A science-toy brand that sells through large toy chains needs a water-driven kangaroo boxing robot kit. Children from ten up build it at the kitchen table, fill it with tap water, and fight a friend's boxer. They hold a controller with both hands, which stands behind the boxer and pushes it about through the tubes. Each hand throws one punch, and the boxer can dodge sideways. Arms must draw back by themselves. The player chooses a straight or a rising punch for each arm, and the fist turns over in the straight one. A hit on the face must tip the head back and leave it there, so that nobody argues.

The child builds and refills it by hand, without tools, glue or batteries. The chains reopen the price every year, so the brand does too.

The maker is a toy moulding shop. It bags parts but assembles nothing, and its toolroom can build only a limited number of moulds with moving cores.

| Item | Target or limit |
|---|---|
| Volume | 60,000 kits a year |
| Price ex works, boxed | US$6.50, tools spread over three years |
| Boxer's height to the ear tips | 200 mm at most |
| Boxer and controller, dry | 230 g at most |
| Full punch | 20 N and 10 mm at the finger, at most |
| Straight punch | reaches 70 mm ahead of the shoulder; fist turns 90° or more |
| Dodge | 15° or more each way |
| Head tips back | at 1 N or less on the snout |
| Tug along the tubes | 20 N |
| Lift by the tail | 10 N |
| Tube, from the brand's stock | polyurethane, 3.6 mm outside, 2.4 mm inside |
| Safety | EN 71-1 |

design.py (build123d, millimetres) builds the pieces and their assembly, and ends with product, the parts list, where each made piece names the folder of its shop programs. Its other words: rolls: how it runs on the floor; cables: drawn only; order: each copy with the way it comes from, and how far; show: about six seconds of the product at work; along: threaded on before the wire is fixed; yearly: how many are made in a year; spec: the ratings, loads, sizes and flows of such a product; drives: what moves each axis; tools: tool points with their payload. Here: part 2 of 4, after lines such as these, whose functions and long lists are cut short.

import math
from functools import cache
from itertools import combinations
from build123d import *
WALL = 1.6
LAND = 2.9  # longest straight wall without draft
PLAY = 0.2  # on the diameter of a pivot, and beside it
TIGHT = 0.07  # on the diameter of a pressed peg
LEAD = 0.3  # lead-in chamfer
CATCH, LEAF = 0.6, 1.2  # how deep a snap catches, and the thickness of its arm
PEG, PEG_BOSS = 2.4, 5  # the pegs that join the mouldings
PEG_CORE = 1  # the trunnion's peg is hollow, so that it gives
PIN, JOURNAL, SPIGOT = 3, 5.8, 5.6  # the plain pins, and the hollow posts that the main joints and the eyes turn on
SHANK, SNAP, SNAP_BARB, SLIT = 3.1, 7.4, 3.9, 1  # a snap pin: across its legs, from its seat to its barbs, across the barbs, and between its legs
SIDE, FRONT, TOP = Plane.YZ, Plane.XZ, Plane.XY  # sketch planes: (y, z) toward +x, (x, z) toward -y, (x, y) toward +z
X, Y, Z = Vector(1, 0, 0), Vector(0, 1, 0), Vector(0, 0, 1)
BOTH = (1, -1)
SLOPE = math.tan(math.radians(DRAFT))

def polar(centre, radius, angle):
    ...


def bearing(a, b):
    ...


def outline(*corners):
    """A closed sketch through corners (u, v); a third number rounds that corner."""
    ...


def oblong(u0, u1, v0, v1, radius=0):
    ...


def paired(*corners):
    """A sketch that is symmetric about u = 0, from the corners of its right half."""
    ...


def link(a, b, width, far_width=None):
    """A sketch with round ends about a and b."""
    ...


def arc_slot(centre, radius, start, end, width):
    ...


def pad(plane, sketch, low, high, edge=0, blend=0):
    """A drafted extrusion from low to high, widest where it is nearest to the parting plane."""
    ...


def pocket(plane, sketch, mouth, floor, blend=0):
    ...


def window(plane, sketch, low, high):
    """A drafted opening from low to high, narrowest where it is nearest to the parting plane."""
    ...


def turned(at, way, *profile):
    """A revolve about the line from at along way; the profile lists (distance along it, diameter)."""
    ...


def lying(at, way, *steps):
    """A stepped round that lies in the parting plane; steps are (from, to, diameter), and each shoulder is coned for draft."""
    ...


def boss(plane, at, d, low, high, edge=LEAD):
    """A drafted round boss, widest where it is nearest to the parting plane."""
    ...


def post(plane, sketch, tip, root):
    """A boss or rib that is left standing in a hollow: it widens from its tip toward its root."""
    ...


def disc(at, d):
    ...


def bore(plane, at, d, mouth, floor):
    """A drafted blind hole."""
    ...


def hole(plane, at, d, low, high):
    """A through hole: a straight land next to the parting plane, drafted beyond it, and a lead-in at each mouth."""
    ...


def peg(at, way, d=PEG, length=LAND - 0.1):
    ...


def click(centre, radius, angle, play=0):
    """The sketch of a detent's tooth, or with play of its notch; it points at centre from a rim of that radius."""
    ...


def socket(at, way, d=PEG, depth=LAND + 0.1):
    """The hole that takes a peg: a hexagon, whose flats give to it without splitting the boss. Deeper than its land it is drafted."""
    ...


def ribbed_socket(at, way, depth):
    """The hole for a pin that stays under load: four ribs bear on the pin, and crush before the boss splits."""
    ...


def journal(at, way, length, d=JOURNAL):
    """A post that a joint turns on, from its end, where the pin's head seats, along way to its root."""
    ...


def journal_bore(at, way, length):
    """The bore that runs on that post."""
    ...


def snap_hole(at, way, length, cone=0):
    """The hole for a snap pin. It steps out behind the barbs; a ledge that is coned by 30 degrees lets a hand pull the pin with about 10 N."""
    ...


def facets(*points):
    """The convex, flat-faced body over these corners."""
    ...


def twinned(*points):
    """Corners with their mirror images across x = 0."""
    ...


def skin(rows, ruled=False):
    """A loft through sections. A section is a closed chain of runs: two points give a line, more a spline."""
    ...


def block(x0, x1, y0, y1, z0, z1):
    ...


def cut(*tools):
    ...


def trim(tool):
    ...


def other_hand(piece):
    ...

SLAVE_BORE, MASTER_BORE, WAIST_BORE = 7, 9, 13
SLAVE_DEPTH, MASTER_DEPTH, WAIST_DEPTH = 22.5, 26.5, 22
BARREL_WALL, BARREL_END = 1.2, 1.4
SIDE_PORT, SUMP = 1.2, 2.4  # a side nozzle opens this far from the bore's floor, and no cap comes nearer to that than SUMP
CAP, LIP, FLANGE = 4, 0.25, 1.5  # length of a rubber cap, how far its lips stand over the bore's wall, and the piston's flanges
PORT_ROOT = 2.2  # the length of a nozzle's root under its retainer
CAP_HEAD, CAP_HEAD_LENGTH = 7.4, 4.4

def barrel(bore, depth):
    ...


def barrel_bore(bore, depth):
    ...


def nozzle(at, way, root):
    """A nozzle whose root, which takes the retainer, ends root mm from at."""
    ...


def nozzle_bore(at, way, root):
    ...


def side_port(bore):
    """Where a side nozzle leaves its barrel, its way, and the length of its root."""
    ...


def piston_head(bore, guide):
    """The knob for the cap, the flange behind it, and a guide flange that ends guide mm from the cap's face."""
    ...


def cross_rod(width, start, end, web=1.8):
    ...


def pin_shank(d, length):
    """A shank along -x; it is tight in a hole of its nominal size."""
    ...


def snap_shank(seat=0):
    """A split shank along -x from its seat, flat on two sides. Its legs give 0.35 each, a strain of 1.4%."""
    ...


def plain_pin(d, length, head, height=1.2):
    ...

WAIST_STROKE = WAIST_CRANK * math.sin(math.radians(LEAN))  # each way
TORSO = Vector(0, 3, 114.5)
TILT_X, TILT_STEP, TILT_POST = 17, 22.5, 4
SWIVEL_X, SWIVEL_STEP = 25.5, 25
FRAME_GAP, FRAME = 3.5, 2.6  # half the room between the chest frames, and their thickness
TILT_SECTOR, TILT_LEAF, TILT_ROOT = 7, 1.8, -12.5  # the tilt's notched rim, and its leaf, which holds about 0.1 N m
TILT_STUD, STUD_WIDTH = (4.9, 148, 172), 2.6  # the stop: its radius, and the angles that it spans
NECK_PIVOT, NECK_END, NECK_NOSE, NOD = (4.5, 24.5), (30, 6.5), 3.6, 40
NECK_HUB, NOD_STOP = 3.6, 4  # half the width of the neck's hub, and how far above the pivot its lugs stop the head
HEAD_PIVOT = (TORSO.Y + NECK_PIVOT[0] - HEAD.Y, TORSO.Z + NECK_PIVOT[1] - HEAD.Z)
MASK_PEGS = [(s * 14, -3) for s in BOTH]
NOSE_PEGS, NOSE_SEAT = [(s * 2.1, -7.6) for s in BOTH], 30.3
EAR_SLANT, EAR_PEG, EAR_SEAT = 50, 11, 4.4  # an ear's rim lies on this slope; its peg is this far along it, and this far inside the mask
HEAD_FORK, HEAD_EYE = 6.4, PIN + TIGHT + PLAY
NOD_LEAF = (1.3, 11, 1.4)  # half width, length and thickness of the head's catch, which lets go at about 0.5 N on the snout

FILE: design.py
# Level sections: height, then x and y at the middle of the face, the snout's crease, the cheekbone, the side and the rim.
CHEEKS = [
    (-13, (0, -17), (8.6, -16.6), (14.4, -10.4), (16.6, -4.8), (17.9, 1)),
    (-2.8, (0, -16), (8.6, -15.4), (14.6, -10), (16.9, -4.6), (18.2, 1)),
    (4.8, (0, -12), (9, -11), (15.2, -7), (16.5, -3.1), (17.3, 1)),
    (7.4, (0, -10), (8, -9), (13, -5.6), (14.4, -2.6), (15.2, 1)),
]
# The forehead's creases, from the middle to the temple: each runs from the rim over the skull to the brow's upper and lower edge.
FOREHEAD = [
    ((0, 1, 17.2), (0, -6, 14.4), (0, -12.2, 9.9), (0, -14, 4.4)),
    ((2, 1, 16.9), (2, -8.2, 13.2), (2.2, -16.6, 7.8), (2, -16.2, 4.6)),
    ((11.8, 1, 12.6), (11.5, -7.4, 9.9), (10.4, -15, 5.7), (10.2, -14.2, 2.9)),
    ((17, 1, 6), (16.2, -3.2, 5.7), (15.4, -7.4, 5.2), (15.4, -7.4, 4.5)),
]
EYE_SOCKET = ((5, 4.9), (8.8, 0.2, 2), (11.8, -0.6, 3), (15.1, 4.9))
SKULL = [(2, 16.6, 15.2, 0.74), (-4, 15.4, 13.2, 0.72), (-8, 13.7, 10.6, 0.66), (-11.4, 11.2, 5, 0.5), (-14.2, 8.2, -3, 0.7)]  # inside: y, half width, top, fullness
SNOUT = [(-12, 9.2, 5.2, 4), (-18.6, 8.5, 4.8, 3.7), (-23.6, 7.7, 2.3, 3.5), (-27.8, 6.7, -1.4, 3.3), (-31, 5.4, -5.6, 3)]  # y, half width, top, half width of the bridge
EAR = [(EAR_PEG, 0.2, 4, 7.4), (16, -0.8, 5, 9.8), (20.6, -2.1, 6.8, 10.8), (25.6, -2.9, 8.2, 10.2), (31.6, -3.8, 8.4, 8.6), (37.6, -5.4, 7, 6.5), (43, -7, 4.6, 4.3), (46, -8.2, 2, 2.2)]  # along, middle, half width, ridge


def cheeks(inset=0):
    def section(z, *points):
        right = [(max(x - inset * x / 17, 0), y + inset * (y < 0), z) for x, y in points]
        left = [(-x, y, z) for x, y, z in right[::-1]]
        return [left[:3], left[2:4], left[3:], right[:2], right[1:3], right[2:]]

    return skin([section(*row) for row in CHEEKS], ruled=True)


def forehead():
    def section(rim, middle, upper, lower):
        return [[rim, middle, upper], [upper, lower], [lower, (rim[0], 1, lower[2] - 0.4)]]

    right = [section(*row) for row in FOREHEAD]
    left = [[[(-x, y, z) for x, y, z in run] for run in row] for row in right[:0:-1]]
    return skin(left + right, ruled=True)


def vault(y, half, top, full, low=-16):
    side = [(half, low), (half * 0.99, low + (top - low) * 0.4), (half * (0.5 + full / 2), low + (top - low) * 0.7), (half * full * 0.72, low + (top - low) * 0.93)]
    return [[*[(x, y, z) for x, z in side], (0, y, top), *[(-x, y, z) for x, z in side[::-1]]]]


def snout_section(y, half, top, bridge, wall=0):
    half, top, bridge, y = half - wall, top - wall, bridge - wall / 2, y + 1.3 * wall
    flank = lambda s: [(s * half * 0.6, y, -19 - wall), (s * half, y, -12), (s * (half * 0.82 + bridge * 0.18), y, top * 0.52 - 5.6), (s * bridge, y, top - 0.5)]
    return [flank(1), [flank(1)[-1], (0, y, top), flank(-1)[-1]], flank(-1)[::-1]]


def ear_notch(s):
    corners = ((EAR_PEG - 0.3, -0.2), (22, -0.2), (22, EAR[2][3] + 0.9), (EAR[1][0], EAR[1][3] + 0.3), (EAR_PEG - 0.3, EAR[0][3] + 0.2))
    return outline(*[(s * x, z) for along, across in corners for x, z in [polar(polar((0, 0), along, EAR_SLANT), across, EAR_SLANT + 90)]])


def ear_bed(s):
    """The notch's floor, which follows the front of the ear's root."""
    floor = ((EAR_SEAT + 0.05, -1), (EAR_SEAT + 0.05, 2.3), (3, 5.8), (-0.05, 9.3), (-0.1, -1))
    return facets(*[(s * x, -deep, z) for along in (8, 24) for deep, across in floor for x, z in [polar(polar((0, 0), along, EAR_SLANT), across, EAR_SLANT + 90)]])


@cache
def make_mask():
    inside = skin([vault(*row) for row in SKULL])
    ear_pegs = [(s * x, -EAR_SEAT, z) for s in BOTH for x, z in [polar((0, 0), EAR_PEG, EAR_SLANT)]]
    with BuildPart() as mask:
        add(cheeks())
        cut(*[pocket(FRONT, outline(*[(s * x, *rest) for x, *rest in EYE_SOCKET]), 18, 5) - cheeks(0.8) for s in BOTH])
        add([forehead(), skin([snout_section(*row) for row in SNOUT])])
        add([Pos(s * 2.3, -27.9, -12) * Solid.make_sphere(3.9) for s in BOTH])  # lips
        posts = [post(FRONT, disc((x, z), PEG_BOSS), -y, 20) for x, y, z in (*[(x, -0.01, z) for x, z in MASK_PEGS], *ear_pegs, *[(s * 9.2, -8.4, 1.8) for s in BOTH])]  # the last two are the eyeballs
        cut(inside - posts, skin([snout_section(*row, WALL) for row in SNOUT]) - posts[-2:])
        trim(Solid.extrude(SIDE.offset(-25) * outline((0, -11.3, 5), (0, 22), (-35, 22), (-35, -10.2), (-28.6, -17.6, 3), (-23.4, -17.2, 4), (-17, -12.5)), X * 50))
        for s in BOTH:
            cut(pocket(FRONT, outline((s * 7.3, 3), (s * 11.2, 2.5), (s * 10.8, 1.1, 0.6), (s * 9, 1.1, 0.6)), 14, 10.6), bore(FRONT, (s * 9.8, 1.9), 1.2, 10.7, 9.6))
            cut(pocket(FRONT, ear_notch(s), -0.1, EAR_SEAT) & ear_bed(s))
        cut(pocket(FRONT, paired((4.7, -3.8), (5.3, -8), (1.4, -11)), 36, NOSE_SEAT))
        cut(*[socket((x, 0, z), -Y, depth=5) for x, z in MASK_PEGS], *[socket((x, -NOSE_SEAT, z), Y, 2, 4) for x, z in NOSE_PEGS], *[socket(at, -Y) for at in ear_pegs])
    return mask.part


@cache
def make_nose():
    with BuildPart() as nose:
        add(pad(FRONT.offset(NOSE_SEAT), paired((4.4, -4.7, 1.8), (5, -7.9, 1.4), (1.3, -10.7, 1.4)), 0, 2.6, blend=1.2))
        cut(*[pocket(FRONT.offset(NOSE_SEAT), link((s * 1.7, -8.1), (s * 3, -7.2), 1.2, 1.6), 2.7, 1.7) for s in BOTH])  # nostrils
        add([peg((x, -NOSE_SEAT, z), Y, 2, 2) for x, z in NOSE_PEGS])
    return nose.part


def ear_section(y, middle, half, ridge, wall=0):
    half, ridge = half - wall, ridge - 1.3 * wall
    crest = (middle - half * 0.25, y, ridge)
    return [[(middle - half, y, -wall), (middle - half * 0.84, y, ridge * 0.6), crest], [crest, (middle + half * 0.64, y, ridge * 0.58), (middle + half, y, -wall)]]


@cache
def make_ear_left():
    """Lies along y with its front toward +x; its ridged back faces +z."""
    with BuildPart() as ear:
        add(skin([ear_section(*row) for row in EAR]))
        cut(skin([ear_section(*row, wall) for row, wall in zip([*EAR[1:-1], (44.8, -7.7, 3, 3)], (2.4, 2.5, 2, 1.4, 1.2, 1.2, 1.2))]) & pocket(TOP, oblong(-20, 20, 16.4, 50), -2, 12))  # the wall thickens toward the root
        trim(pad(TOP, oblong(-20, 20, EAR_PEG + 0.01, 50), 0, 12))
        add([lying((0, EAR_PEG, 0), X, (0.1, EAR_SEAT, 4)), peg((EAR_SEAT, EAR_PEG, 0), X)])
    return ear.part


@cache
def make_head_carrier():
    (y, z), (half, length, thick) = HEAD_PIVOT, NOD_LEAF
    cheek = outline((0.8, z - 5), (y + 3, z - 3.1, 2.9), (y + 3, z + 3.1, 2.9), (0.8, z + 5))
    with BuildPart() as carrier:
        add(pad(FRONT, paired((14, -12, 4), (17.4, -6, 6), (16.4, 2, 8), (11, 9.4, 8), (4, 14.2, 6)), -2.6, 0, edge=0.7))
        cut(pocket(FRONT, paired((12.4, -14), (14.6, -5.6, 4), (13.6, 1.2, 6), (9, 7.4, 6), (3.2, 11.4, 4)), -2.7, -WALL))
        add([Solid.extrude(SIDE * cheek, X * s * 2 * HEAD_FORK) & pad(FRONT, oblong(s * (NECK_HUB + PLAY), s * HEAD_FORK, z - 6, z + 6), -12, 0) for s in BOTH])
        cut(turned((0, y, z), X, (-HEAD_FORK, HEAD_EYE), (HEAD_FORK, HEAD_EYE)), *[window(FRONT, ear_notch(s), -3, 0) for s in BOTH])
        cut(window(FRONT, oblong(-half - 0.9, half + 0.9, z - 2.2, z + length, 0.4), -3, 0))
        add([pad(FRONT, oblong(-half, half, z - 1.3, z + length + 1), -thick, 0), Solid.extrude(SIDE.offset(0.1 - half) * click(HEAD_PIVOT, NECK_NOSE, 180), X * 2 * (half - 0.1))])
        add([peg((x, 0, z), -Y) for x, z in MASK_PEGS])
    return carrier.part


# ---------------------------------------------------------------- shoulders and arms
# The arm's origin is where the punch axis crosses the swivel axis. Points are (y, z) with the arm at rest.

SHOULDER = Vector(SWIVEL_X, TORSO.Y, 112.5)
DOME, HOOK_ANCHOR, JAB_ANCHOR, ELBOW, CRANK, TRUNNION = (-2.5, 2.2), (-12.8, 1.5), (12.2, -21), (-16.6, -26), (9, -8), (46, 3.5)
HEEL = (-7.6, -9.4)  # the rod's pivot on the forearm, from the elbow
ROD, PUNCH = 37.6, 52
ARM_FACE, RAM_X, FOREARM_X, PIN_X, ROD_X, ROD_WIDTH, SPRING_LINE = 3.8, 10.5, 11.5, 18.4, 18.6, 2.4, 19.6
SPIGOT_END, RELEASE = ROD_X + ROD_WIDTH + PLAY, 30  # the rod's two pins pull out over ledges that are coned by RELEASE
HUB, HUB_LOW, HUB_HIGH, LUG = 6.2, -6.6, 7, 3  # the truss's upright hub, and the knuckle's lugs over and under it
LUG_LOW, LUG_HIGH = (SHOULDER.Z - TORSO.Z + z for z in (HUB_LOW - PLAY, HUB_HIGH + PLAY))
KNUCKLE_BORE = (LUG_LOW - LUG, PIN), (LUG_LOW, PIN), (LUG_HIGH, PIN + TIGHT + 0.1), (LUG_HIGH + LUG, PIN + TIGHT + 0.1)  # the pin is tight in the lower lug
SWIVEL_SECTOR, SWIVEL_LEAF, FINGER_ROOT = 5.2, 1.35, -1  # the swivel's notched rim, and its finger, which holds about 0.045 N m
FINGER_Y = SWIVEL_SECTOR + 0.3
MODULE, PRESSURE, BACKLASH = 0.8, 25, 0.16
SUN_TEETH, IDLER_TEETH, PINION_TEETH = 12, 16, 12
GEAR_CENTRES = MODULE * (SUN_TEETH + IDLER_TEETH) / 2
SUN_FACES, SUN_TURN, ELBOW_FACE = (1.5, 4.4), 100, 7.2
CRANK_FACE, CRANK_STAY = RAM_X + 1.9, (-1, -11.5)
CRANK_PIN, CRANK_SOCKET = 9.6, 3.8  # the crank pin's shank, and the depth of its socket in the upper arm
CROWN_ROOT = -MODULE * (PINION_TEETH / 2 + 1.25)  # on the forearm
PINION_Z, PINION_TOP, WRIST = GEAR_CENTRES + 5.4, 21, 31
WRIST_SHAFT, WRIST_KEY, GEAR_AXLE = 4, (7.4, 3.4), 4.4
CLUTCH, CLUTCH_LEDGE, CLUTCH_ROOT = 3.45, PINION_Z + 1.6, 26.5  # across the flats in the pinion, where they end, and where the shaft's slit starts
FOREARM_PEGS, FOREARM_RAIL, ELBOW_BOSS = (0, 13), -9, 8.8
SLAVE_FLOOR, SADDLE_PEG = 5, 13  # from the trunnion
SADDLE_CATCH, SADDLE_TONGUE = 9.6 - SLAVE_DEPTH, 4.9  # the barb's face along the barrel, and the tongue's face below its axis
SLAVE_PORT = Vector(0, 0.5, 0), Y, SLAVE_FLOOR + 4.4 + PORT_ROOT
SLAVE_REACH = math.dist(CRANK, TRUNNION)
SLAVE_STROKE = math.dist(polar((0, 0), math.hypot(*CRANK), bearing((0, 0), CRANK) - PUNCH), TRUNNION) - SLAVE_REACH
SPRING_OUTER, SPRING_WIRE, SPRING_COILS, SPRING_PEG = 5.6, 0.5, 17, 3
# The spring is close wound with a full loop at each end: 18.2 inside the loops when free, and 28.7 to 39.3 over its pegs.
# At 0.24 N/mm it pulls 2.6 to 5.1 N, besides its initial tension, against 1.6 N of drag from both oiled caps and the pivots
SPRING_INSIDE = (SPRING_COILS + 1) * SPRING_WIRE + 2 * (SPRING_OUTER - 2 * SPRING_WIRE)


def forearm_angle(anchor, side):
    """How far the forearm leans forward from upright when the rod hangs on that anchor."""
    span, heel = math.dist(ELBOW, anchor), math.hypot(*HEEL)
    opening = math.degrees(math.acos((span**2 + heel**2 - ROD**2) / (2 * span * heel)))
    return (bearing(ELBOW, anchor) - opening - bearing((0, 0), HEEL)) % 360


def gear_outline(teeth, centre=(0, 0), turn=0):
    """Involute teeth, the first of them at the angle turn."""
    pitch = MODULE * teeth / 2
    base, root, tip = pitch * math.cos(math.radians(PRESSURE)), pitch - 1.25 * MODULE, pitch + 0.9 * MODULE
    roll = lambda r: math.tan(math.acos(min(base / r, 1))) - math.acos(min(base / r, 1))
    half = lambda r: math.degrees((math.pi * MODULE - BACKLASH * 2) / (4 * pitch) + roll(pitch) - roll(r))
    edges = []
    for k in range(teeth):
        flank = lambda s, k=k: [polar(centre, r, turn + 360 * k / teeth + s * half(r)) for r in (root, pitch, tip)]
        edges += [Edge.make_three_point_arc(*flank(-1)), Edge.make_line(flank(-1)[2], flank(1)[2]), Edge.make_three_point_arc(*flank(1)[::-1]), Edge.make_line(flank(1)[0], flank(-1, k + 1)[0])]
    return Face(Wire(edges))


@cache
def make_knuckle_left():
    """Turns on the back frame's post, and holds the truss between its lugs. Its origin is on the tilt axis."""
    reach, half, high, low = SWIVEL_X - TILT_X, FRAME_GAP - PLAY, LUG_HIGH, LUG_LOW
    with BuildPart() as knuckle:
        add([boss(FRONT, (0, 0), 7.6, -half, half), pad(FRONT, outline((-1, high + LUG), (reach - 3.4, high + LUG), (reach - 3.4, low - LUG), (1.4, low - LUG, 1.5), (-1, -2)), -1.2, 1.2)])
        add(boss(FRONT, (0, 0), 2 * TILT_SECTOR, -1.6, half, 0) & pad(FRONT, outline((0, 0), polar((0, 0), 12, 118), polar((0, 0), 12, 158), polar((0, 0), 12, 198)), -2, 4))
        for z in (high, low - LUG):
            add([lying((reach, 0, z), Z, (0, LUG, HUB + 1)), pad(FRONT, oblong(1.6, reach, z + 0.05, z + LUG - 0.05), -2, 2)])
        add(pad(FRONT.offset(half - 0.3), arc_slot((0, 0), *TILT_STUD, STUD_WIDTH - 0.05), 0, FRAME + 0.3))
        add(Solid.extrude(TOP.offset(high + 0.15) * Pos(reach, 0) * (disc((0, 0), 2 * SWIVEL_SECTOR) & paired((3.1, 1.6), (1.6, 5.6))).face(), Z * (LUG - 0.3)))
        cut(hole(FRONT, (0, 0), TILT_POST + PLAY, -half, half), turned((reach, 0, 0), Z, *KNUCKLE_BORE))
        cut(*[window(FRONT, click((0, 0), TILT_SECTOR, 180 - k * TILT_STEP, 0.01), -2, half + 0.05) for k in range(3)])
        cut(*[Solid.extrude(TOP.offset(high) * click((reach, 0), SWIVEL_SECTOR, 90 + k * SWIVEL_STEP, 0.03), Z * LUG) for k in (-1, 0, 1)])
    return knuckle.part


def shoulder_hole():
    """Runs through the shoulder's post and on across the hub."""
    return snap_hole((PIN_X, 0, 0), -X, PIN_X + HUB / 2)


@cache
def make_truss_left():
    way, wide = bearing((14, -5.4), TRUNNION), ARM_FACE - 0.7
    node = lambda along, across: polar(polar(TRUNNION, -along, way), across, way + 90)
    nodes = [node(7, -4.6), node(14.5, 2), node(22, -4.6), node(29, 2), node(35, -4.6)]
    stop = lambda along: polar(polar((0, 0), 1.24, 90 - SWIVEL_STEP), along, 180 - SWIVEL_STEP)  # lies flat on the knuckle's web at the end of the swivel
    with BuildPart() as truss:
        add([lying((0, 0, 0), Z, (HUB_LOW, HUB_HIGH, HUB)), boss(SIDE, (0, 0), 8, -2.2, ARM_FACE - PLAY), journal((PIN_X, 0, 0), -X, PIN_X - ARM_FACE + PLAY)])
        # a solid sector on each side of the hub stops the swivel
        flank = [stop(2.6), stop(5), (-3.8, 4.2), (-2, 5.5), (0, 6.4), (2, 6.3)]
        add(Solid.extrude(TOP.offset(HUB_LOW) * outline(*flank, *[(x, -y) for x, y in flank[::-1]]), Z * 6) & pad(SIDE, oblong(-8, 8, HUB_LOW + 0.15, HUB_LOW + 4.6), -5, 3))
        add(pad(SIDE, outline((1, HUB_LOW + 0.2), (1, FINGER_ROOT), (9.5, FINGER_ROOT), (12.5, -7), (15, -21), (7.6, -21), (6, -12.5), (4.2, HUB_LOW + 0.2)), -1.25, wide + 0.1))
        add([pad(SIDE, link(a, b, 1.9), -1.5, wide) for a, b in ((node(0, 2), nodes[3]), (node(0, -3), nodes[0]), (nodes[0], nodes[4]), (nodes[3], (8.6, FINGER_ROOT - 1)))])
        add([*[pad(SIDE, link(a, b, 1.6), -0.9, wide - 0.6) for a, b in zip(nodes, nodes[1:])], *[boss(SIDE, at, 3.4, -1.9, wide + 0.4) for at in nodes[:4]]])
        add([boss(SIDE, TRUNNION, 9, -2.2, RAM_X - 5.2, 0.5), boss(SIDE, JAB_ANCHOR, 9.4, -1.5, ROD_X - PLAY - 2, 0.5), boss(SIDE, JAB_ANCHOR, 8, 14, ROD_X - PLAY), boss(SIDE, JAB_ANCHOR, SPIGOT, ROD_X - 1, SPIGOT_END)])
        # the swivel detent: a finger whose tooth clicks into the knuckle's upper lug
        top = HUB_HIGH + PLAY + LUG
        add([pad(SIDE, oblong(FINGER_Y, FINGER_Y + SWIVEL_LEAF, FINGER_ROOT - 1, top), -1.5, wide - 0.05), Solid.extrude(TOP.offset(top - 0.15) * click((0, 0), SWIVEL_SECTOR, 90), Z * -2)])
        cut(turned((0, 0, 0), Z, (HUB_LOW - 0.1, PIN + TIGHT + PLAY), (HUB_HIGH + 0.1, PIN + TIGHT + PLAY + 0.2)), shoulder_hole())
        cut(bore(SIDE, JAB_ANCHOR, 6, -1.6, 12), snap_hole((SPIGOT_END, *JAB_ANCHOR), -X, SPIGOT_END - 11.5, RELEASE), *[bore(SIDE, at, 1.2, -2, -0.8) for at in nodes[:4]])
        cut(hole(SIDE, TRUNNION, 5.2, -1.3, RAM_X - 5.2), bore(SIDE, TRUNNION, 6.6, -2.3, -1.2))
    return truss.part


@cache
def make_upper_arm_left():
    plane, way = SIDE.offset(ARM_FACE), bearing(ELBOW, (1, 0))
    on_bar = lambda along, across: polar(polar(ELBOW, along, way), across, way + 90)
    low, high = SUN_FACES[0] - PLAY, SUN_FACES[1] - PLAY
    with BuildPart() as arm:
        add(turned((ARM_FACE, *DOME), X, (0, 19.6), (9.4, 19.3), (12.8, 13.6)))
        add([pad(plane, outline((-10.8, -3), on_bar(14.9, 3.4), on_bar(14.9, -4.6), (-2.6, -15.8), (3.6, -11), (4.6, -4)), 0, CRANK_FACE - ARM_FACE), pad(plane, link((3, -4), CRANK, 7.6, 7.1), 0, 3), boss(plane, CRANK, 6.8, 0, RAM_X - 1.9 - ARM_FACE)])
        add([boss(plane, HOOK_ANCHOR, 7.4, 0, ROD_X - PLAY - ARM_FACE, 0.4), boss(SIDE, HOOK_ANCHOR, SPIGOT, ROD_X - 1, SPIGOT_END), boss(SIDE, (0, 0), 8.4, ARM_FACE + 10, PIN_X - PLAY)])
        cut(turned((ARM_FACE, *DOME), X, (-0.1, 16.4), (8.6, 16.1), (11.2, 11.8)) - [post(plane, link((0, 0), (3, -2.6), 9.8), -1, 12), post(plane, disc(HOOK_ANCHOR, 6.8), -1, 12)])
        cut(pocket(plane, outline((-9, -8.6), (-9.2, -11.2), (-4.6, -14.2), (-3.8, -13.8), (-3.8, -9.4)), 10, 2), pocket(plane, outline((-1.4, -9.2), (-1.4, -12.8), (2, -10.2), (2.4, -8)), -0.1, 5))
        # the bar steps inboard, behind the elbow gears
        step = [(x, *on_bar(along + 0.04 * x, across + math.copysign(0.02 * x, across))) for x in (low - 1.95, ARM_FACE + 0.5) for along in (14.6, 17.2) for across in (-4.5, 3.3)]
        add([facets(*step), pad(plane, outline(on_bar(0, 4.3), on_bar(0, -4.3), on_bar(15.4, -4.4), on_bar(15.4, 3.2)), low - 1.9 - ARM_FACE, low - ARM_FACE), boss(plane, ELBOW, 8.8, low - 3.6 - ARM_FACE, low - ARM_FACE, 0.5)])
        add([pad(SIDE, gear_outline(SUN_TEETH, ELBOW, SUN_TURN), low, high), boss(plane, ELBOW, 7.3, 0, ELBOW_FACE - ARM_FACE, 0), journal((PIN_X, *ELBOW), -X, PIN_X - ELBOW_FACE)])
        cut(journal_bore((PIN_X, 0, 0), -X, PIN_X - ARM_FACE))
        cut(snap_hole((SPIGOT_END, *HOOK_ANCHOR), -X, SPIGOT_END - ARM_FACE, RELEASE), ribbed_socket((RAM_X - 1.9, *CRANK), -X, CRANK_SOCKET), socket((CRANK_FACE, *CRANK_STAY), -X))
        cut(snap_hole((PIN_X, *ELBOW), -X, PIN_X - low + 3.6), bore(SIDE, ELBOW, 5.6, low - 3.7, low - 2.8))
    return arm.part


@cache
def make_crank_cheek_left():
    """The crank's outer cheek: it backs up the crank pin from the upper arm's web."""
    with BuildPart() as cheek:
        add(pad(SIDE, link(CRANK_STAY, CRANK, 5, 6.4), 0, 2.2, edge=0.5))
        add(peg((0, *CRANK_STAY), -X))
        cut(hole(SIDE, CRANK, PIN + TIGHT + 0.1, 0, 2.2))
    return cheek.part


@cache
def make_rod():
    with BuildPart() as rod:
        add([*[boss(SIDE, (y, 0), SPIGOT + 2.8, -ROD_WIDTH / 2, ROD_WIDTH / 2) for y in (0, ROD)], pad(SIDE, oblong(3, ROD - 3, -1.3, 1.3), -1.1, 1.1, edge=0.6)])
        add([pad(SIDE, oblong(y, y + 9.5, -1.9, 1.9), -1.15, 1.15, edge=0.6) for y in (3.4, ROD - 12.9)])
        cut(*[hole(SIDE, (y, 0), SPIGOT + PLAY, -ROD_WIDTH / 2, ROD_WIDTH / 2) for y in (0, ROD)])
    return rod.part


@cache
def make_forearm_left():
    """Stands along z from the elbow, with its cover toward -y."""
    inner, outer = ELBOW_FACE + PLAY - FOREARM_X, PIN_X - PLAY - FOREARM_X
    with BuildPart() as forearm:
        add(pad(SIDE, outline((FOREARM_RAIL, -7), (FOREARM_RAIL, 15.4), (-6.6, 27), (-6.6, WRIST - PLAY), (-3, WRIST - PLAY), (-3, PINION_TOP + PLAY), (-6, PINION_TOP + PLAY), (-6, PINION_Z - 0.5), (4.6, PINION_Z - 0.5), (5.2, 6), (3, -2), (-5, -10)), -3.4, 4.2))
        coring = outline((-7.4, -4.4), (-7.4, 14.5), (-2.4, 14.5), (-2.4, 9.4), (3.5, 9.4), (3.7, 6.2), (2, 0), (-4.6, -6))
        cut(pocket(SIDE, coring, -3.5, 1.2), pocket(SIDE, coring, 4.3, 3))
        add([boss(SIDE, (0, 0), ELBOW_BOSS, inner, outer), boss(SIDE, (0, GEAR_CENTRES), 6.6, CROWN_ROOT + PLAY, 4.8), boss(SIDE, HEEL, 8.6, -4.4, ROD_X - PLAY - FOREARM_X, 0.5), boss(SIDE, HEEL, SPIGOT, 5, SPIGOT_END - FOREARM_X)])
        add([lying((0, 0, 0), Z, (PINION_TOP + PLAY, PINION_TOP + 2, 9.6), (PINION_TOP + 2, WRIST - 2, 8.4), (WRIST - 2, WRIST - PLAY, 9.6)), *[peg((0, FOREARM_RAIL, z), -Y) for z in FOREARM_PEGS]])
        cut(journal_bore((outer + PLAY, 0, 0), -X, outer + PLAY - inner), snap_hole((CROWN_ROOT + PLAY, 0, GEAR_CENTRES), X, 4.8 - CROWN_ROOT - PLAY))
        cut(bore(SIDE, HEEL, 5, -4.5, 0.4), snap_hole((SPIGOT_END - FOREARM_X, *HEEL), -X, SPIGOT_END - FOREARM_X, RELEASE), turned((0, 0, 0), Z, (PINION_TOP, WRIST_SHAFT + PLAY), (WRIST, WRIST_SHAFT + PLAY + 0.2)))
    return forearm.part


@cache
def make_forearm_cover_left():
    seam, face = FRONT.offset(4), FOREARM_RAIL - 4.2
    with BuildPart() as cover:
        add(facets(*twinned((6.7, -4, -4.7), (6.6, -10.4, -4.5), (4.4, face, -2), (3.8, -11, -4.45), (6.6, -10.4, 12), (4.4, face, 12), (6.6, -7, WRIST - 0.6), (4.4, -9, WRIST - 0.6), (6.7, -4, WRIST - 0.4))))
        # inboard, the ribbed cuff reaches round the wrist; outboard, a latch tab stands beside the gears
        add([pad(seam, oblong(-7, -5.1, 21.6, WRIST - 0.5), -8, 3), pad(seam, oblong(5.2, 7.2, 5.6, 13.6), -6, 4.4)])
        add([pad(seam, oblong(-7.7, -3.6, z, z + 1.5), -7.8, -face - (z - 12) * 0.21 - 3.7, edge=0.4) for z in (22.4, 25.3, 28.2)])
        add(boss(FRONT, (0, 11), 5, 11.6, -face + 0.7, 0.5))
        cut(facets(*twinned((5.2, 8, -3.6), (5.2, 8, WRIST + 1), (4.9, -9.6, -3.4), (3.6, face + 1.5, -1.2), (4.9, -9.8, 12), (3.6, face + 1.5, 12), (4.9, -6.4, WRIST + 1), (3.6, -7.1, WRIST + 1))))
        cut(pocket(FRONT, oblong(-4.4, 5.1, -7, 0), -1, 9.3), pocket(FRONT, oblong(-9, -3, 3, 21.4), 0, 7.6), turned((0, 0, 0), X, (4, ELBOW_BOSS + PLAY), (8, ELBOW_BOSS + PLAY)))
        add([turned((0, FOREARM_RAIL, z), -Y, (0, PEG_BOSS - 0.3), (3.2, PEG_BOSS - 0.2)) for z in FOREARM_PEGS])
        cut(*[socket((0, FOREARM_RAIL, z), -Y) for z in FOREARM_PEGS], bore(FRONT, (0, 11), 2.4, -face + 0.8, -face - 0.1), pocket(FRONT, oblong(5, 8, 8, 11.2), -2.1, 1))
        cut(*[pocket(FRONT, oblong(6.5, 8, z, z + 1.2), 12, 3.6) for z in (7.9, 10.1)])  # vents under the tab
    return cover.part


@cache
def make_elbow_gear():
    """Spur teeth for the upper arm, and crown teeth behind a shroud for the wrist. Its origin is on the forearm's middle plane."""
    low, high = (x - FOREARM_X for x in SUN_FACES)
    pitch = MODULE * IDLER_TEETH / 2
    tooth = facets(*[(x, y, s * half) for s in BOTH for x, y, half in ((CROWN_ROOT - 0.2, pitch - 0.9, 0.8), (CROWN_ROOT - 0.2, pitch + 0.7, 0.95), (CROWN_ROOT + 1.55, pitch - 0.8, 0.2), (CROWN_ROOT + 1.55, pitch + 0.6, 0.2))])
    with BuildPart() as gear:
        add([Solid.extrude(SIDE.offset(low) * gear_outline(IDLER_TEETH), X * (high - low + 0.2)), turned((0, 0, 0), X, (high + 0.1, 2 * pitch + 1.8), (CROWN_ROOT, 2 * pitch + 1.8))])
        add([Rot(360 * k / IDLER_TEETH, 0, 0) * tooth for k in range(IDLER_TEETH)])
        cut(turned((0, 0, 0), X, (low - 0.1, 8.8), (low + 0.8, 8.6)) - turned((0, 0, 0), X, (low - 0.2, 6.3), (low + 0.9, 6.5)))
        cut(turned((0, 0, 0), X, (low - 0.1, GEAR_AXLE + PLAY), (high - 0.2, GEAR_AXLE + PLAY), (CROWN_ROOT + 0.1, GEAR_AXLE + PLAY + 0.15)))
    return gear.part


@cache
def make_wrist_pinion():
    with BuildPart() as pinion:
        add([Solid.extrude(TOP.offset(PINION_Z) * gear_outline(PINION_TEETH), Z * 2.8), turned((0, 0, 0), Z, (PINION_Z + 2, 7.2), (PINION_TOP, 7))])
        cut(socket((0, 0, PINION_TOP), -Z, CLUTCH + 0.02), turned((0, 0, 0), Z, (PINION_Z - 0.1, WRIST_SHAFT + 0.8), (CLUTCH_LEDGE, WRIST_SHAFT + 0.7)))
    return pinion.part

@cache
def make_wrist_shaft():
    """Its cross head lies in the glove. Its split end snaps through the pinion's hexagon, and clicks round in it at about 0.012 N m when the glove is twisted."""
    wide, thick = WRIST_KEY
    tip, catch = PINION_Z + PLAY, CLUTCH_LEDGE - 0.1
    hexagon = outline(*[polar((0, 0), CLUTCH / math.sqrt(3), 60 * k) for k in range(6)])
    with BuildPart() as shaft:
        add([Solid.extrude(TOP.offset(catch - 0.3) * hexagon, Z * 4), turned((0, 0, 0), Z, (tip, CLUTCH - 0.5), (catch - 0.3, WRIST_SHAFT + 0.15), (catch, WRIST_SHAFT + 0.15))])
        trim(pad(SIDE, oblong(-3, 3, tip - 1, PINION_TOP + 1), -1.1, 1.1))
        add([turned((0, 0, 0), Z, (PINION_TOP, WRIST_SHAFT), (WRIST + 2.6, WRIST_SHAFT)), pad(SIDE, oblong(-wide / 2, wide / 2, WRIST + WALL + 0.1, WRIST + WALL + 2.5), -thick / 2, thick / 2)])
        cut(window(SIDE, link((0, tip - 1), (0, CLUTCH_ROOT - 0.6), SLIT + 0.2), -3, 3))
    return shaft.part


# The glove stands on the wrist along z, with its palm toward +y, and is split at x = 0.
HAND = [(0, -7.6, 6.4, 7.4), (5, -8, 6.8, 8.4), (10, -7.6, 7.2, 9), (15, -6.4, 7.2, 9.2), (19.6, -4.2, 6.6, 8.8)]  # z, back, palm, half width
FINGERS = outline((-5.2, 15), (-3.4, 21.4, 4), (4, 23.6, 8), (11.8, 21, 6.6), (11.8, 9.4, 4.4), (3, 9))
GLOVE_PEGS = ((5.6, 16), (-1.8, 10.6))


def hand_section(z, back, palm, half, wall=0):
    back, palm, half = back + wall, palm - wall, half - wall
    return [[(-1, back, z), (half * 0.5, back + 0.45, z), (half * 0.86, back + 1.7, z), (half * 0.99, back + (palm - back) * 0.34, z), (half * 0.99, palm - (palm - back) * 0.34, z), (half * 0.86, palm - 1.7, z), (half * 0.5, palm - 0.45, z), (-1, palm, z)]]


def thumb_section(z, y, half, out):
    tip = [(out - 2.4, y - half * 0.9, z), (out - 0.6, y - half * 0.54, z), (out, y, z), (out - 0.6, y + half * 0.54, z), (out - 2.4, y + half * 0.9, z)]
    return [[(-1, y - half, z), tip[0]], tip, [tip[-1], (-1, y + half, z)]]


THUMB = [(1.6, 1.8, 3, 8.6), (4, 1.9, 4, 11), (9, 2.3, 4.4, 12.2), (13.6, 3, 4.2, 12.2), (16, 3.4, 3, 10.8)]  # z, y, half width, how far out


def glove_half(thumb):
    ribs = [post(SIDE, oblong(y, y + 1.2, 0, WALL + 2.6), WRIST_KEY[1] / 2, 12) for y in (-3.5, 2.3)]  # they key the shaft's head
    studs = [post(SIDE, disc(at, PEG_BOSS - 0.3 if thumb else PEG + 1.2), 0, 12) for at in GLOVE_PEGS]
    with BuildPart() as glove:
        add([skin([hand_section(*row) for row in HAND]), pad(SIDE, FINGERS, 0, 9.6, blend=2.6)])
        add(pad(SIDE, outline((-6, 19.7, 0.8), (-3.3, 23, 0.8), (0.2, 19.6, 1.5), (-2.6, 16.2, 1.5)), 0, 10, edge=0.4))  # knuckle band
        add([boss(SIDE, (-2.2, 19), 1.8, 8.6, 10.4, 0.3), *[skin([thumb_section(*row) for row in THUMB])] * thumb])
        trim(pad(SIDE, oblong(-20, 20, 0.01, 30), 0, 20))
        hollows = [
            skin([hand_section(*row, WALL) for row in HAND]) & pocket(SIDE, oblong(-20, 20, WALL, 16), -1.1, 12),
            pocket(SIDE, outline((-4.4, 14.4), (-2, 20, 2.6), (4, 21.9, 6.4), (10.2, 19.8, 5), (10.2, 11, 2.8), (2, 10.6)), -0.1, 7.9, blend=1),
            *[pocket(SIDE, link((2.2, 7.2), (2.8, 12), 4.4), -0.1, 9.8)] * thumb,
        ]
        cut(*[hollow - ribs - studs for hollow in hollows], turned((0, 0, 0), Z, (-1, WRIST_SHAFT + 0.1), (WALL + 0.3, WRIST_SHAFT + 0.1)))
        if thumb:
            cut(*[socket((0, *at), X, depth=7) for at in GLOVE_PEGS])
        else:
            add([peg((0, *at), -X) for at in GLOVE_PEGS])
            cut(*[pocket(SIDE, link(a, b, 1.2), 9.7, 9.2) for a, b in (((0.6, 16.6), (2.6, 16.2)), ((4.8, 15.6), (7, 16)), ((3.6, 12.6), (7, 11.6)))])  # creases of the fingers
            cut(window(SIDE, link((-0.6, -1), (-0.6, 8), 1), 0, 12) - skin([hand_section(*row, 0.35) for row in HAND]) - pad(SIDE, oblong(-9, 9, -2, 20), 0, 7))  # side seam
    return glove.part


@cache
def make_glove_thumb_left():
    return glove_half(thumb=True)


@cache
def make_glove_side_right():
    return glove_half(thumb=False)


@cache
def make_slave_barrel_left():
    """Its trunnion crosses the neck, SLAVE_FLOOR behind the bore."""
    outside = SLAVE_BORE / 2 + BARREL_WALL
    with BuildPart() as part:
        add([barrel(SLAVE_BORE, SLAVE_DEPTH), nozzle(*SLAVE_PORT)])
        add([boss(SIDE, (SLAVE_FLOOR, 0), 6.6, -5, 7.4, 0.5), boss(SIDE, (SLAVE_FLOOR, 0), 5, -RAM_X - 1.4, -4), peg((-RAM_X - 1.4, SLAVE_FLOOR, 0), -X, PIN, 2.2)])
        add(pad(SIDE, outline((SADDLE_CATCH - 2.4, -outside + 0.3), (SADDLE_CATCH - 0.4, -SADDLE_TONGUE - CATCH), (SADDLE_CATCH, -SADDLE_TONGUE - CATCH), (SADDLE_CATCH + 0.03, -outside + 0.3)), -1.1, 1.1))  # barb for the saddle
        cut(turned((0, 0, 0), Y, (0, SLAVE_BORE), (0.3, SLAVE_BORE - 0.6)) - [turned((0, 0, s * 1.7), Y, (0, 1.3), (0.4, 1.5)) for s in BOTH])  # the cap rests on two pips, so that water reaches all its face
        cut(barrel_bore(SLAVE_BORE, SLAVE_DEPTH), nozzle_bore(*SLAVE_PORT), bore(SIDE, (SLAVE_FLOOR, 0), PEG_CORE, -RAM_X - 3.7, -RAM_X - 0.6), bore(SIDE, (SLAVE_FLOOR, 0), 3.8, 7.5, 2.6))
    return part.part


@cache
def make_slave_piston():
    eye, guide = SLAVE_REACH - SLAVE_FLOOR, SLAVE_DEPTH - SLAVE_STROKE
    with BuildPart() as piston:
        add([*piston_head(SLAVE_BORE, guide), pad(SIDE, outline((-CAP - 0.6, -2.2), (-CAP - 0.6, 2.2), (-guide - 6, 2.2), (-guide - 12, 3.1), (-eye, 3.1), (-eye, -3.1), (-guide - 12, -3.1), (-guide - 6, -2.2)), -1.6, 1.6), boss(SIDE, (-eye, 0), 6.4, -1.7, 1.7)])
        cut(hole(SIDE, (-eye, 0), PIN + TIGHT + PLAY, -1.7, 1.7), *[pocket(SIDE, oblong(-eye + 3.6, -guide - 12, -1.8, 1.8), s * 1.7, s * 0.6) for s in BOTH])
    return piston.part


def saddle_window():
    return pocket(FRONT.offset(SLAVE_DEPTH), oblong(-2, 2, -3.5, 3.5), -0.1, 5.1)


@cache
def make_saddle_left():
    """Caps the slave barrel's mouth, stops the piston, and carries the spring's rear peg."""
    mouth, outside, peg_y = -SLAVE_DEPTH, SLAVE_BORE + 2 * BARREL_WALL, SLAVE_FLOOR - SADDLE_PEG
    head = SPRING_LINE - RAM_X + SPRING_OUTER / 2 + 0.1
    with BuildPart() as saddle:
        add([pad(TOP, oblong(-6.1, 6.1, mouth - WALL, mouth + LAND), -6.1, 6.1, edge=1.3), pad(TOP, oblong(-4.4, 4.4, mouth - 5, mouth - 1), -5, 5, edge=0.7)])
        add(pad(TOP, oblong(1.2, 6, mouth + 1, peg_y + 2.6), -2.6, 6.1, edge=0.9))
        add(lying((0, peg_y, 0), X, (5, head, SPRING_PEG), (head, head + 1.2, 4.4)))
        cut(turned((0, mouth, 0), Y, (0, outside + TIGHT), (LAND - LEAD, outside + TIGHT), (LAND, outside + 0.3), (SLAVE_DEPTH, outside + 0.7)), saddle_window())
        # a tongue snaps over the barrel's barb, and holds the saddle against spring and piston
        add(pad(TOP.offset(-SADDLE_TONGUE), oblong(-2.9, 2.9, mouth + 1, SADDLE_CATCH + 2), -LEAF - 0.05, 0))
        cut(window(TOP.offset(-SADDLE_TONGUE), oblong(-1.3, 1.3, SADDLE_CATCH - 2.6, SADDLE_CATCH + 0.08), -2, 0.1))
    return saddle.part


@cache
def make_crank_pin():
    """Joins the piston to the upper arm, and runs on as the spring's front peg."""
    seat = SPRING_LINE - CRANK_FACE - 2.2 - SPRING_OUTER / 2 - 0.1
    with BuildPart() as pin:
        add([pin_shank(PIN, CRANK_PIN), lying((0, 0, 0), X, (0, seat, 5.4), (seat, seat + SPRING_OUTER + 0.2, SPRING_PEG), (seat + SPRING_OUTER + 0.2, seat + SPRING_OUTER + 1.4, 4.4))])
    return pin.part


SPRING_LENGTH, SPRING_FREE = SLAVE_REACH - SADDLE_PEG - SPRING_PEG, SPRING_INSIDE - 2 * SPRING_PEG  # both between the pegs' near faces


@cache
def make_return_spring():
    with BuildPart() as spring:
        Cylinder(SPRING_OUTER / 2, SPRING_LENGTH, align=(Align.CENTER, Align.CENTER, Align.MIN))
        Cylinder(SPRING_OUTER / 2 - SPRING_WIRE, SPRING_LENGTH, align=(Align.CENTER, Align.CENTER, Align.MIN), mode=Mode.SUBTRACT)
    return spring.part


@cache
def make_joint_pin():
    """The blue pin with the fluted, slotted head. It snaps into a post, and keeps on what turns there."""
    with BuildPart() as pin:
        add([turned((0, 0, 0), X, (0, 0), (0.05, CAP_HEAD), (CAP_HEAD_LENGTH - 0.8, CAP_HEAD), (CAP_HEAD_LENGTH - 0.1, CAP_HEAD - 1.4), (CAP_HEAD_LENGTH, 0)), snap_shank()])
        cut(window(TOP, oblong(CAP_HEAD_LENGTH - 1.5, CAP_HEAD_LENGTH + 1, -0.6, 0.6), -4, 4))
        cut(*[turned((0, *polar((0, 0), CAP_HEAD / 2 + 1.2, a)), X, (1, 3), (CAP_HEAD_LENGTH, 3.1)) for a in (45, 90, 135, 225, 270, 315)])
    return pin.part


@cache
def make_flat_pin():
    """The same shank under a low head, whose stepped rim takes a fingernail. It is moulded in grey for the heels and in blue for the two waist eyes."""
    with BuildPart() as pin:
        add([lying((0, 0, 0), X, (0, 0.7, CAP_HEAD - 0.5), (0.7, 2.1, CAP_HEAD + 0.3), (2.1, 2.5, CAP_HEAD - 1)), snap_shank()])
        cut(*[turned((0, 0, s * 2), X, (2.3, 1), (2.6, 1.4)) for s in BOTH])
    return pin.part


@cache
def make_trunnion_cap():
    with BuildPart() as cap:
        add(boss(SIDE, (0, 0), 6.2, 0, 2.2, 0.5))
        cut(socket((0, 0, 0), X, PIN))
    return cap.part


@cache
def make_gear_pin():
    """Its shoulder seats on the forearm, and leaves the elbow gear its play."""
    shoulder = CROWN_ROOT + PLAY + FOREARM_X - SUN_FACES[0] + 0.1
    with BuildPart() as pin:
        add([lying((0, 0, 0), X, (-shoulder, 0, GEAR_AXLE), (0, 1.5, 5.8), (1.5, 1.8, 5.2)), snap_shank(shoulder)])
    return pin.part


@cache
def make_swivel_pin():
    return plain_pin(PIN, HUB_HIGH - HUB_LOW + 2 * (LUG + PLAY), 5)


@cache
def make_neck_pin():
    return plain_pin(PIN, 2 * HEAD_FORK, 5)


# ---------------------------------------------------------------- controller
# The controller's origin is on the floor, in the middle of its base. A grip's origin lies under its barrel's axis.

CONTROLLER = Vector(0, 198, 0)
GRIP_X, GRIP_OPEN = 38.5, -6  # the grips' distance from the middle, and their open inner face
BASE_HALF, BASE_HIGH, BASE_ENDS = 15.5, 12.5, (-56, 53)
GRIP_PIVOT, GRIP_AXLE, GRIP_CHEEK = (-46, 10), 4.4, 10.6
TOE, TOE_FACES = 11.8, (-6.3, -1.8)  # from the pivot: the right grip's toe meets the base at each end of the tilt, and spares the cylinder
FOOT_END, FOOT_RIB = 8.5, (1.9, 3.7)  # the left grip's foot, whose ribs lie under posts of the base
LEAN_TRUNNION, LEAN_PIN, LEAN_FLOOR, LEAN_LUG, LEAN_STUD = (-4, 15.5), (-39, 38), 4.6, 8.2, 2
BASE_PEGS, TENON_PEG, TENON = ((-26, 6.4), (13.4, 6.4), (25, 6.4)), (GRIP_X + GRIP_OPEN + 2.2, 6.4), 8
CLAMP_X, CLAMP_WIDE, CLAMP_Y, CLAMP_Z, TUBE_PITCH = 7, 9, -19.4, 15, 4.6
CLAMP_DEEP, CLAMP_PEGS, KEY_Z, SEAT_PEG = 2.6, (7, 19.4), 6.4, 6.4
KEY_BIT, KEY_HEAD, KEY_SUNK, KEY_WALL = (6.2, 1.8), 7, 1.4, 2.2  # the key's cross bit, its head, how deep that sits, and the base's wall under the bit
HEAD_SLANT, MASTER_Z = 10, 82  # the grip's head rises toward the trigger
ON_GRIP = Pos(0, 0, MASTER_Z) * Rot(-HEAD_SLANT, 0, 0)
MUZZLE, PLUNGER, COLLAR_END = 51, 7, MASTER_DEPTH + WALL
SWELL = 1.12  # the trigger pumps this much more than the ram takes, for tube and caps swell by about 8% under pressure
TRIGGER_STROKE = SWELL * SLAVE_STROKE * (SLAVE_BORE / MASTER_BORE) ** 2
MASTER_REST = SUMP + TRIGGER_STROKE  # the cap's face from the bore's floor
MASTER_LUG, COLLAR_PEG, MASTER_SEAT = 3.6, -24.6, 7
LATCH_PEGS = [(-41, s * 6.9) for s in BOTH]
STRIP_PEGS, PAD_PEGS = ((-17, 66), (-13.4, 27)), ((7.4, 85), (7.4, 69))
ANCHOR_PEGS, ANCHOR_Y, ANCHOR_SEAT = [LEAN_PIN[1] + 5.4 + 4.2 * k for k in range(4)], 3.6, 5
SIGHT, SIGHT_NECK = (0, -21.5, 98.6), (1.5, 2.4)  # the neck's half width, and how far it stands over the sight's peg
HANDLE = [(11, -15.6, -5, 14.6, 14.2), (28, -17.8, -5, 15.4, 14.6), (44, -19.8, -5.6, 13.4, 14.4), (60, -21.2, -9.6, 11.6, 13.6), (77, -22.2, -14.6, 11.2, 12)]  # z, front, crease, back, how far out
HEEL_OF_HAND = [(61, -3, 0, 12.2, 14.2), (76, -2.6, 0, 12.2, 14.2), (85, -2.4, 0, 12.1, 13.6), (90, -2.2, 0, 11.4, 11.6), (93.4, -2, 0, 10.4, 7.4)]


def handle_section(z, front, crease, back, out, wall=0):
    front, back, out, start = front + wall, back - wall, out - wall, GRIP_OPEN - 1 - abs(wall)
    face = [(start, front, z), (1, front + (crease - front) * 0.09, z), (out * 0.6, front + (crease - front) * 0.36, z), (out, crease + wall / 2, z)]
    return [face, [face[-1], (out, back - 8, z), (out - 2.4, back - 2.6, z), (out - 8, back - 0.9, z), (start, back, z)]]


@cache
def handle(wall):
    return skin([handle_section(*row, wall) for row in HANDLE])


def grip(low, tilting):
    """The shell of a grip, open toward -x, from the height low up."""
    plane = SIDE.offset(GRIP_OPEN)
    head = Plane(ON_GRIP * plane.location)
    out, sight_side = lambda x: x - GRIP_OPEN, -X if tilting else X
    posts = [
        *[post(plane, link((y, z), (y - 2, z), PEG_BOSS), 0, 24) for y, z in STRIP_PEGS],
        *[post(plane, link((y, z), (y + 2, z), PEG_BOSS), 0, 24) for y, z in PAD_PEGS],
        post(head, disc((MASTER_LUG, 0), PEG_BOSS), out(MASTER_SEAT), 24),
        post(head, disc((COLLAR_PEG, 0), PEG_BOSS), out(MASTER_SEAT + 0.3), 24),
        *[post(plane, link((ANCHOR_Y, ANCHOR_PEGS[0]), (ANCHOR_Y, ANCHOR_PEGS[-1]), PEG_BOSS), out(ANCHOR_SEAT), 24)] * tilting,
        *[post(plane, oblong(s * (TENON - 1.9), s * (TENON - 0.1), low + 0.5, low + 14), 0.2, 24) for s in BOTH if not tilting],  # ribs that tie the foot to the shell
    ]
    with BuildPart() as shell:
        add(handle(0))
        add([handle(-0.6) & pad(plane, outline((-3.6, z), (22, z + 13), (22, z + 19.5), (-3.6, z + 6.5)), -0.5, 24) for z in (7, 16.5, 26, 35.5)])  # ribs for the palm
        cut(*[window(plane.offset(-0.5), outline((-26, z), (-12, z), (-11, z - 0.5), (-8.4, z - 0.5), (-8.4, z + 1.4), (-11, z + 1.4), (-12, z + 0.9), (-26, z + 0.9)), 0, 24) - handle(0.6) for z in (33, 58)])  # finger grooves
        cut(bore(SIDE, (-0.5, 49.6), 2.4, 16, 13.6))
        trim(pad(plane, outline((-30, low), (30, low), (30, 73.4), (-30, 75.4)), 0, 25))
        add(skin([handle_section(*row) for row in HEEL_OF_HAND]) & pad(plane, outline((-4, 92.9), (13, 90.2, 5), (13, 62.4), (5.6, 63.2), (-4, 74)), 0, 25))
        add(skin([handle_section(*row, -0.6) for row in HEEL_OF_HAND[1:]]) & pad(plane, outline((0.6, 76.5), (3.4, 76.5), (3.4, 91.2, 2), (-2.4, 92.2), (-2.4, 89.8), (0.6, 89.2)), 2, 25))  # ridge on the heel
        add([pad(head, oblong(-48, -17, -10.2, 10.2), 0, out(10.6), blend=5) & pad(head, oblong(-37.4, 0, -12, 12), 0, 20), pad(head, oblong(-50, -24, -10.7, 10.7), 0, out(11.1), blend=5.4) & pad(head, oblong(-38.2, -35.6, -12, 12), 0, 20)])  # the head and its lip
        add([pad(head, oblong(-19.5, -13.5, -9.4, 4.4), 0, out(11.6), edge=1.2), pad(head, oblong(-18, 0, 7.6, 9.6), 0, out(2))])
        add([pad(head, oblong(-MUZZLE, -37, -6.2, 6.2), 0, out(6.2)) & (ON_GRIP * (turned((0, 0, 0), -Y, (36, 12.8), (MUZZLE + 1, 12.4)) + block(-7, 0, -MUZZLE - 1, -36, -7, 7))), *[boss(head, (a, 9.6), 2.4, 0, out(1.8)) for a in (-14.5, -11, -7.5, -4)]])
        add([pad(head, oblong(-47, -37.5, 5.4, 9.9, 1), 0, out(1.6)), pad(head, oblong(-46, -37.5, -9.9, -5.4, 1), 0, out(1))])
        _, y, z = SIGHT
        add([pad(plane, oblong(y - 2.6, y + 2.6, z - 4.2, z + SIGHT_NECK[1], 0.8), out(-SIGHT_NECK[0]), out(SIGHT_NECK[0])), Solid.extrude(head * oblong(-27.4, -19.8, 9, 10.3), X * out(0))])  # the sight's neck, on a flat
        hollows = [
            handle(WALL + 0.2) & pocket(plane, outline((-30, low + WALL), (30, low + WALL), (30, 71.6), (-30, 73.6)), -1, 25),
            pocket(plane, outline((-12, 66), (-12, 80), (-0.4, 80), (-0.4, 90.5), (9.6, 88.6, 2.8), (9.4, 64.6)), -0.1, out(6.6)),
            pocket(plane, outline((0, 88), (8.4, 87), (8.4, 65), (5, 65), (0, 71)), -0.1, out(10.8)),
            pocket(head, oblong(-36.2, -12, -8.2, 7.6), -0.1, out(8.8), blend=3.6),
            pocket(head, oblong(-13, 2.4, -6.6, 6.6), -0.1, out(6.5)),
            pocket(head, oblong(-MUZZLE - 1, -35, -PLUNGER / 2 - 0.3, PLUNGER / 2 + 0.3), -0.1, out(PLUNGER / 2 + 0.3), blend=1.2),
        ]
        cut(*[hollow - posts for hollow in hollows], window(head, oblong(-32.4, -30.8, -3.6, 3.6), 0, 20), pocket(head, oblong(-45.6, -39.6, 9, 11), -0.1, out(0.4)))
        cut(*[socket((GRIP_OPEN, y, z), X, depth=depth) for (y, z), depth in zip((*STRIP_PEGS, *PAD_PEGS), (7, 7, 12, 14))], *[ON_GRIP * socket((GRIP_OPEN, a, b), X, depth=5) for a, b in LATCH_PEGS])
        cut(socket(Vector(SIGHT) + sight_side * SIGHT_NECK[0], -sight_side, depth=3.1), ON_GRIP * socket((MASTER_SEAT, MASTER_LUG, 0), X), ON_GRIP * socket((MASTER_SEAT + 0.3, COLLAR_PEG, 0), X, depth=2.3))
        if tilting:
            x, z, half, axle = -GRIP_PIVOT[0] - GRIP_X, GRIP_PIVOT[1], GRIP_CHEEK - PLAY, BASE_HALF - WALL - PLAY
            tongue = ((GRIP_OPEN, low + 1), (GRIP_OPEN, low - 0.4), (1.5, z - 3.2), (x, z - 3.4), (x + 4.2, z - 2), (x + 4.2, low + 1), (x, low + 1))
            add([facets(*[(a, s * (half - abs(a - x) * SLOPE), b) for a, b in tongue for s in BOTH]), turned((x, 0, z), Y, (-axle, 2.6), (0.5 - axle, GRIP_AXLE), (axle - 0.5, GRIP_AXLE), (axle, 2.6))])
            add(pad(SIDE.offset(x), oblong(0.4 - half, half - 0.4, z + TOE_FACES[0], z + TOE_FACES[1]), -TOE, 0))
            cut(pocket(plane, oblong(-half + WALL + 0.2, half - WALL - 0.2, z - 1.6, low + WALL + 1), -0.1, out(x + 2.4)), *[socket((ANCHOR_SEAT, ANCHOR_Y, z), X, depth=6.6) for z in ANCHOR_PEGS])
        else:
            x, z = TENON_PEG[0] - GRIP_X, TENON_PEG[1]
            foot = paired((TENON + 2.6, FOOT_RIB[0]), (TENON + 2.6, FOOT_RIB[1]), (TENON, FOOT_RIB[1]), (TENON, low + 1))
            add([pad(SIDE.offset(x), foot, GRIP_OPEN - x, FOOT_END - x), *[peg((x, s * (TENON - 0.1), z), Y * s) for s in BOTH]])
            cut(pocket(plane, oblong(2 - TENON, TENON - 2, FOOT_RIB[1] + 0.2, low + WALL + 1), -0.1, out(FOOT_END - WALL)))
    return shell.part


@cache
def make_grip_left():
    return grip(BASE_HIGH + 0.1, tilting=False)


@cache
def make_grip_right():
    return other_hand(grip(20.4, tilting=True))


def grip_strip(foot, flared):
    """Stands along z between its pegs, which point toward +x; it runs on by foot below the lower one."""
    half = math.dist(*STRIP_PEGS) / 2
    with BuildPart() as strip:
        add(pad(SIDE, oblong(-4.6, 4.6, -half - foot, half + 7.5, 2.6), -3.6, 0, blend=2.2))
        if flared:
            add(pad(SIDE, oblong(-4.3, 4.3, -half - foot + 0.3, -half - 3.6, 2), -5.6, 0, edge=1.4))
            cut(pocket(SIDE, oblong(-2.5, 2.5, -half - foot + 2.1, -half - 5.4, 1), 0.1, -3.8))
        cut(pocket(SIDE, oblong(-2.8, 2.8, -half + 3, half - 3, 1), 0.1, -2))
        add([peg((0, 0, s * half), X) for s in BOTH])
    return strip.part


@cache
def make_grip_strip_left():
    return grip_strip(13.6, flared=True)


@cache
def make_grip_strip_right():
    return grip_strip(6, flared=False)


@cache
def make_palm_pad():
    half = math.dist(*PAD_PEGS) / 2
    with BuildPart() as palm:
        add(pad(SIDE, oblong(-5, 5, -half - 7.5, half + 6.4, 3.6), -3.9, 0, blend=2.6))
        cut(pocket(SIDE, oblong(-3.4, 3.4, -half + 3, half - 3, 1), 0.1, -2.4))
        add([peg((0, 0, s * half), X) for s in BOTH])
    return palm.part


@cache
def make_plunger_latch():
    """Closes the plunger's channel from the inner side."""
    (a, b), _ = LATCH_PEGS
    with BuildPart() as latch:
        add([pad(SIDE, oblong(-3.6, 3.6, -b - 3.1, b + 3.1, 1.5), -2, 0, edge=0.6), pad(SIDE, oblong(-1.2, 1.2, -5, 5, 0.8), -3.4, -1, edge=0.4), pad(SIDE, oblong(-3, 3, -3.2, 3.2), 0, -GRIP_OPEN - PLUNGER / 2 - 0.3)])
        add([peg((0, 0, s * b), X) for s in BOTH])
        cut(pocket(SIDE, oblong(-1.6, 1.6, -1.8, 1.8), 3, -0.4))
    return latch.part


@cache
def make_sight():
    """A framed plate. Its notch stands over the grip's neck, and a peg on one leg goes into that from the side."""
    half, high = SIGHT_NECK
    notch = half + LAND + 0.2
    with BuildPart() as sight:
        add(pad(FRONT, paired((notch - 0.6, high + PLAY), (notch, high - 0.6), (notch, -1.6), (7.6, -1.6, 1.2), (4.4, 13.2, 1.8)), -0.9, 0.9, edge=0.3))
        cut(*[pocket(FRONT, paired((5.1, high + 1.6, 0.6), (3.2, 11.8, 0.8)), s, s * 0.55) for s in BOTH])
        add([lying((0, 0, 0), X, (half, notch + 1.2, 3.6)), peg((half, 0, 0), -X)])
    return sight.part


@cache
def make_master_barrel_left():
    with BuildPart() as part:
        add([barrel(MASTER_BORE, MASTER_DEPTH), nozzle(*side_port(MASTER_BORE)), pad(SIDE, oblong(0.4, MASTER_LUG + 2, -1.9, 1.9, 0.9), -2, MASTER_SEAT), peg((MASTER_SEAT, MASTER_LUG, 0), X)])
        cut(barrel_bore(MASTER_BORE, MASTER_DEPTH), nozzle_bore(*side_port(MASTER_BORE)))
    return part.part


def collar(bore, depth, length):
    """A cup that is pressed over a barrel's mouth."""
    outside = bore + 2 * BARREL_WALL
    cup = turned((0, -depth, 0), Y, (-WALL, outside + 1.8), (-WALL + 0.5, outside + 2.6), (0, outside + 2.8), (COLLAR_PEG + MASTER_DEPTH, outside + 2.9), (length, outside + 2.7))
    return cup - turned((0, -depth, 0), Y, (0, outside - TIGHT), (LAND, outside - TIGHT), (LAND + LEAD, outside + 0.1), (length + 0.1, outside + 0.3))


@cache
def make_master_collar():
    with BuildPart() as part:
        add([collar(MASTER_BORE, MASTER_DEPTH, 7.5), peg((MASTER_SEAT + 0.2, COLLAR_PEG, 0), X, length=2.2)])
        cut(hole(FRONT, (0, 0), PLUNGER + 0.5, MASTER_DEPTH, COLLAR_END))
    return part.part


@cache
def make_plunger():
    end = MUZZLE + TRIGGER_STROKE - MASTER_REST
    guide = MASTER_DEPTH - MASTER_REST
    with BuildPart() as plunger:
        add([*piston_head(MASTER_BORE, guide), *cross_rod(PLUNGER - 0.3, CAP + 0.6, end)])
        add([lying((0, 0, 0), -Y, (t - 1.2, t, PLUNGER)) for t in (end - 4.6 * k for k in range(6))])
        add(peg((0, -end, 0), -Y, PIN) - block(1.1 + TIGHT / 2, 3, -end - 4, -end, -3, 3))
    return plunger.part


@cache
def make_trigger():
    """Its origin is the middle of the face that meets the grip's muzzle."""
    with BuildPart() as trigger:
        add(pad(FRONT, oblong(-5.2, 5.2, -9.4, 9.4, 2.6), 0, 6.4, blend=1.6))
        scoop = turned((0, -25.2, 0), X, (-7, 44), (-5.2, 44), (-5.2, 40), (5.2, 40), (5.2, 44), (7, 44))
        scoop = scoop.fillet(1.2, scoop.edges().filter_by(GeomType.CIRCLE).sort_by(SortBy.LENGTH)[:2])  # rounds the scoop's side edges for the finger
        cut(scoop, *[pocket(FRONT, oblong(-3.4, 3.4, s * 3.4, s * 7.6, 1), -0.1, 3.8) for s in BOTH])
        cut(*[pocket(FRONT, oblong(-2.2, 2.2, s * 7.3, s * 8.4), 6.5, 5.2) for s in BOTH])
        cut(socket((0, 0, 0), -Y, PIN, 3.6) - block(1.1, 3, -5, 1, -3, 3))
    return trigger.part


LEAN_REACH = math.dist(LEAN_TRUNNION, LEAN_PIN)


def grip_angle(reach):
    """At the right grip's pivot, between the lean cylinder's two pins when they are this far apart."""
    a, b = math.dist(GRIP_PIVOT, LEAN_PIN), math.dist(GRIP_PIVOT, LEAN_TRUNNION)
    return math.degrees(math.acos((a**2 + b**2 - reach**2) / (2 * a * b)))


GRIP_TILT = [round(grip_angle(LEAN_REACH) - grip_angle(LEAN_REACH - k * WAIST_STROKE), 2) for k in (-1, 1)]
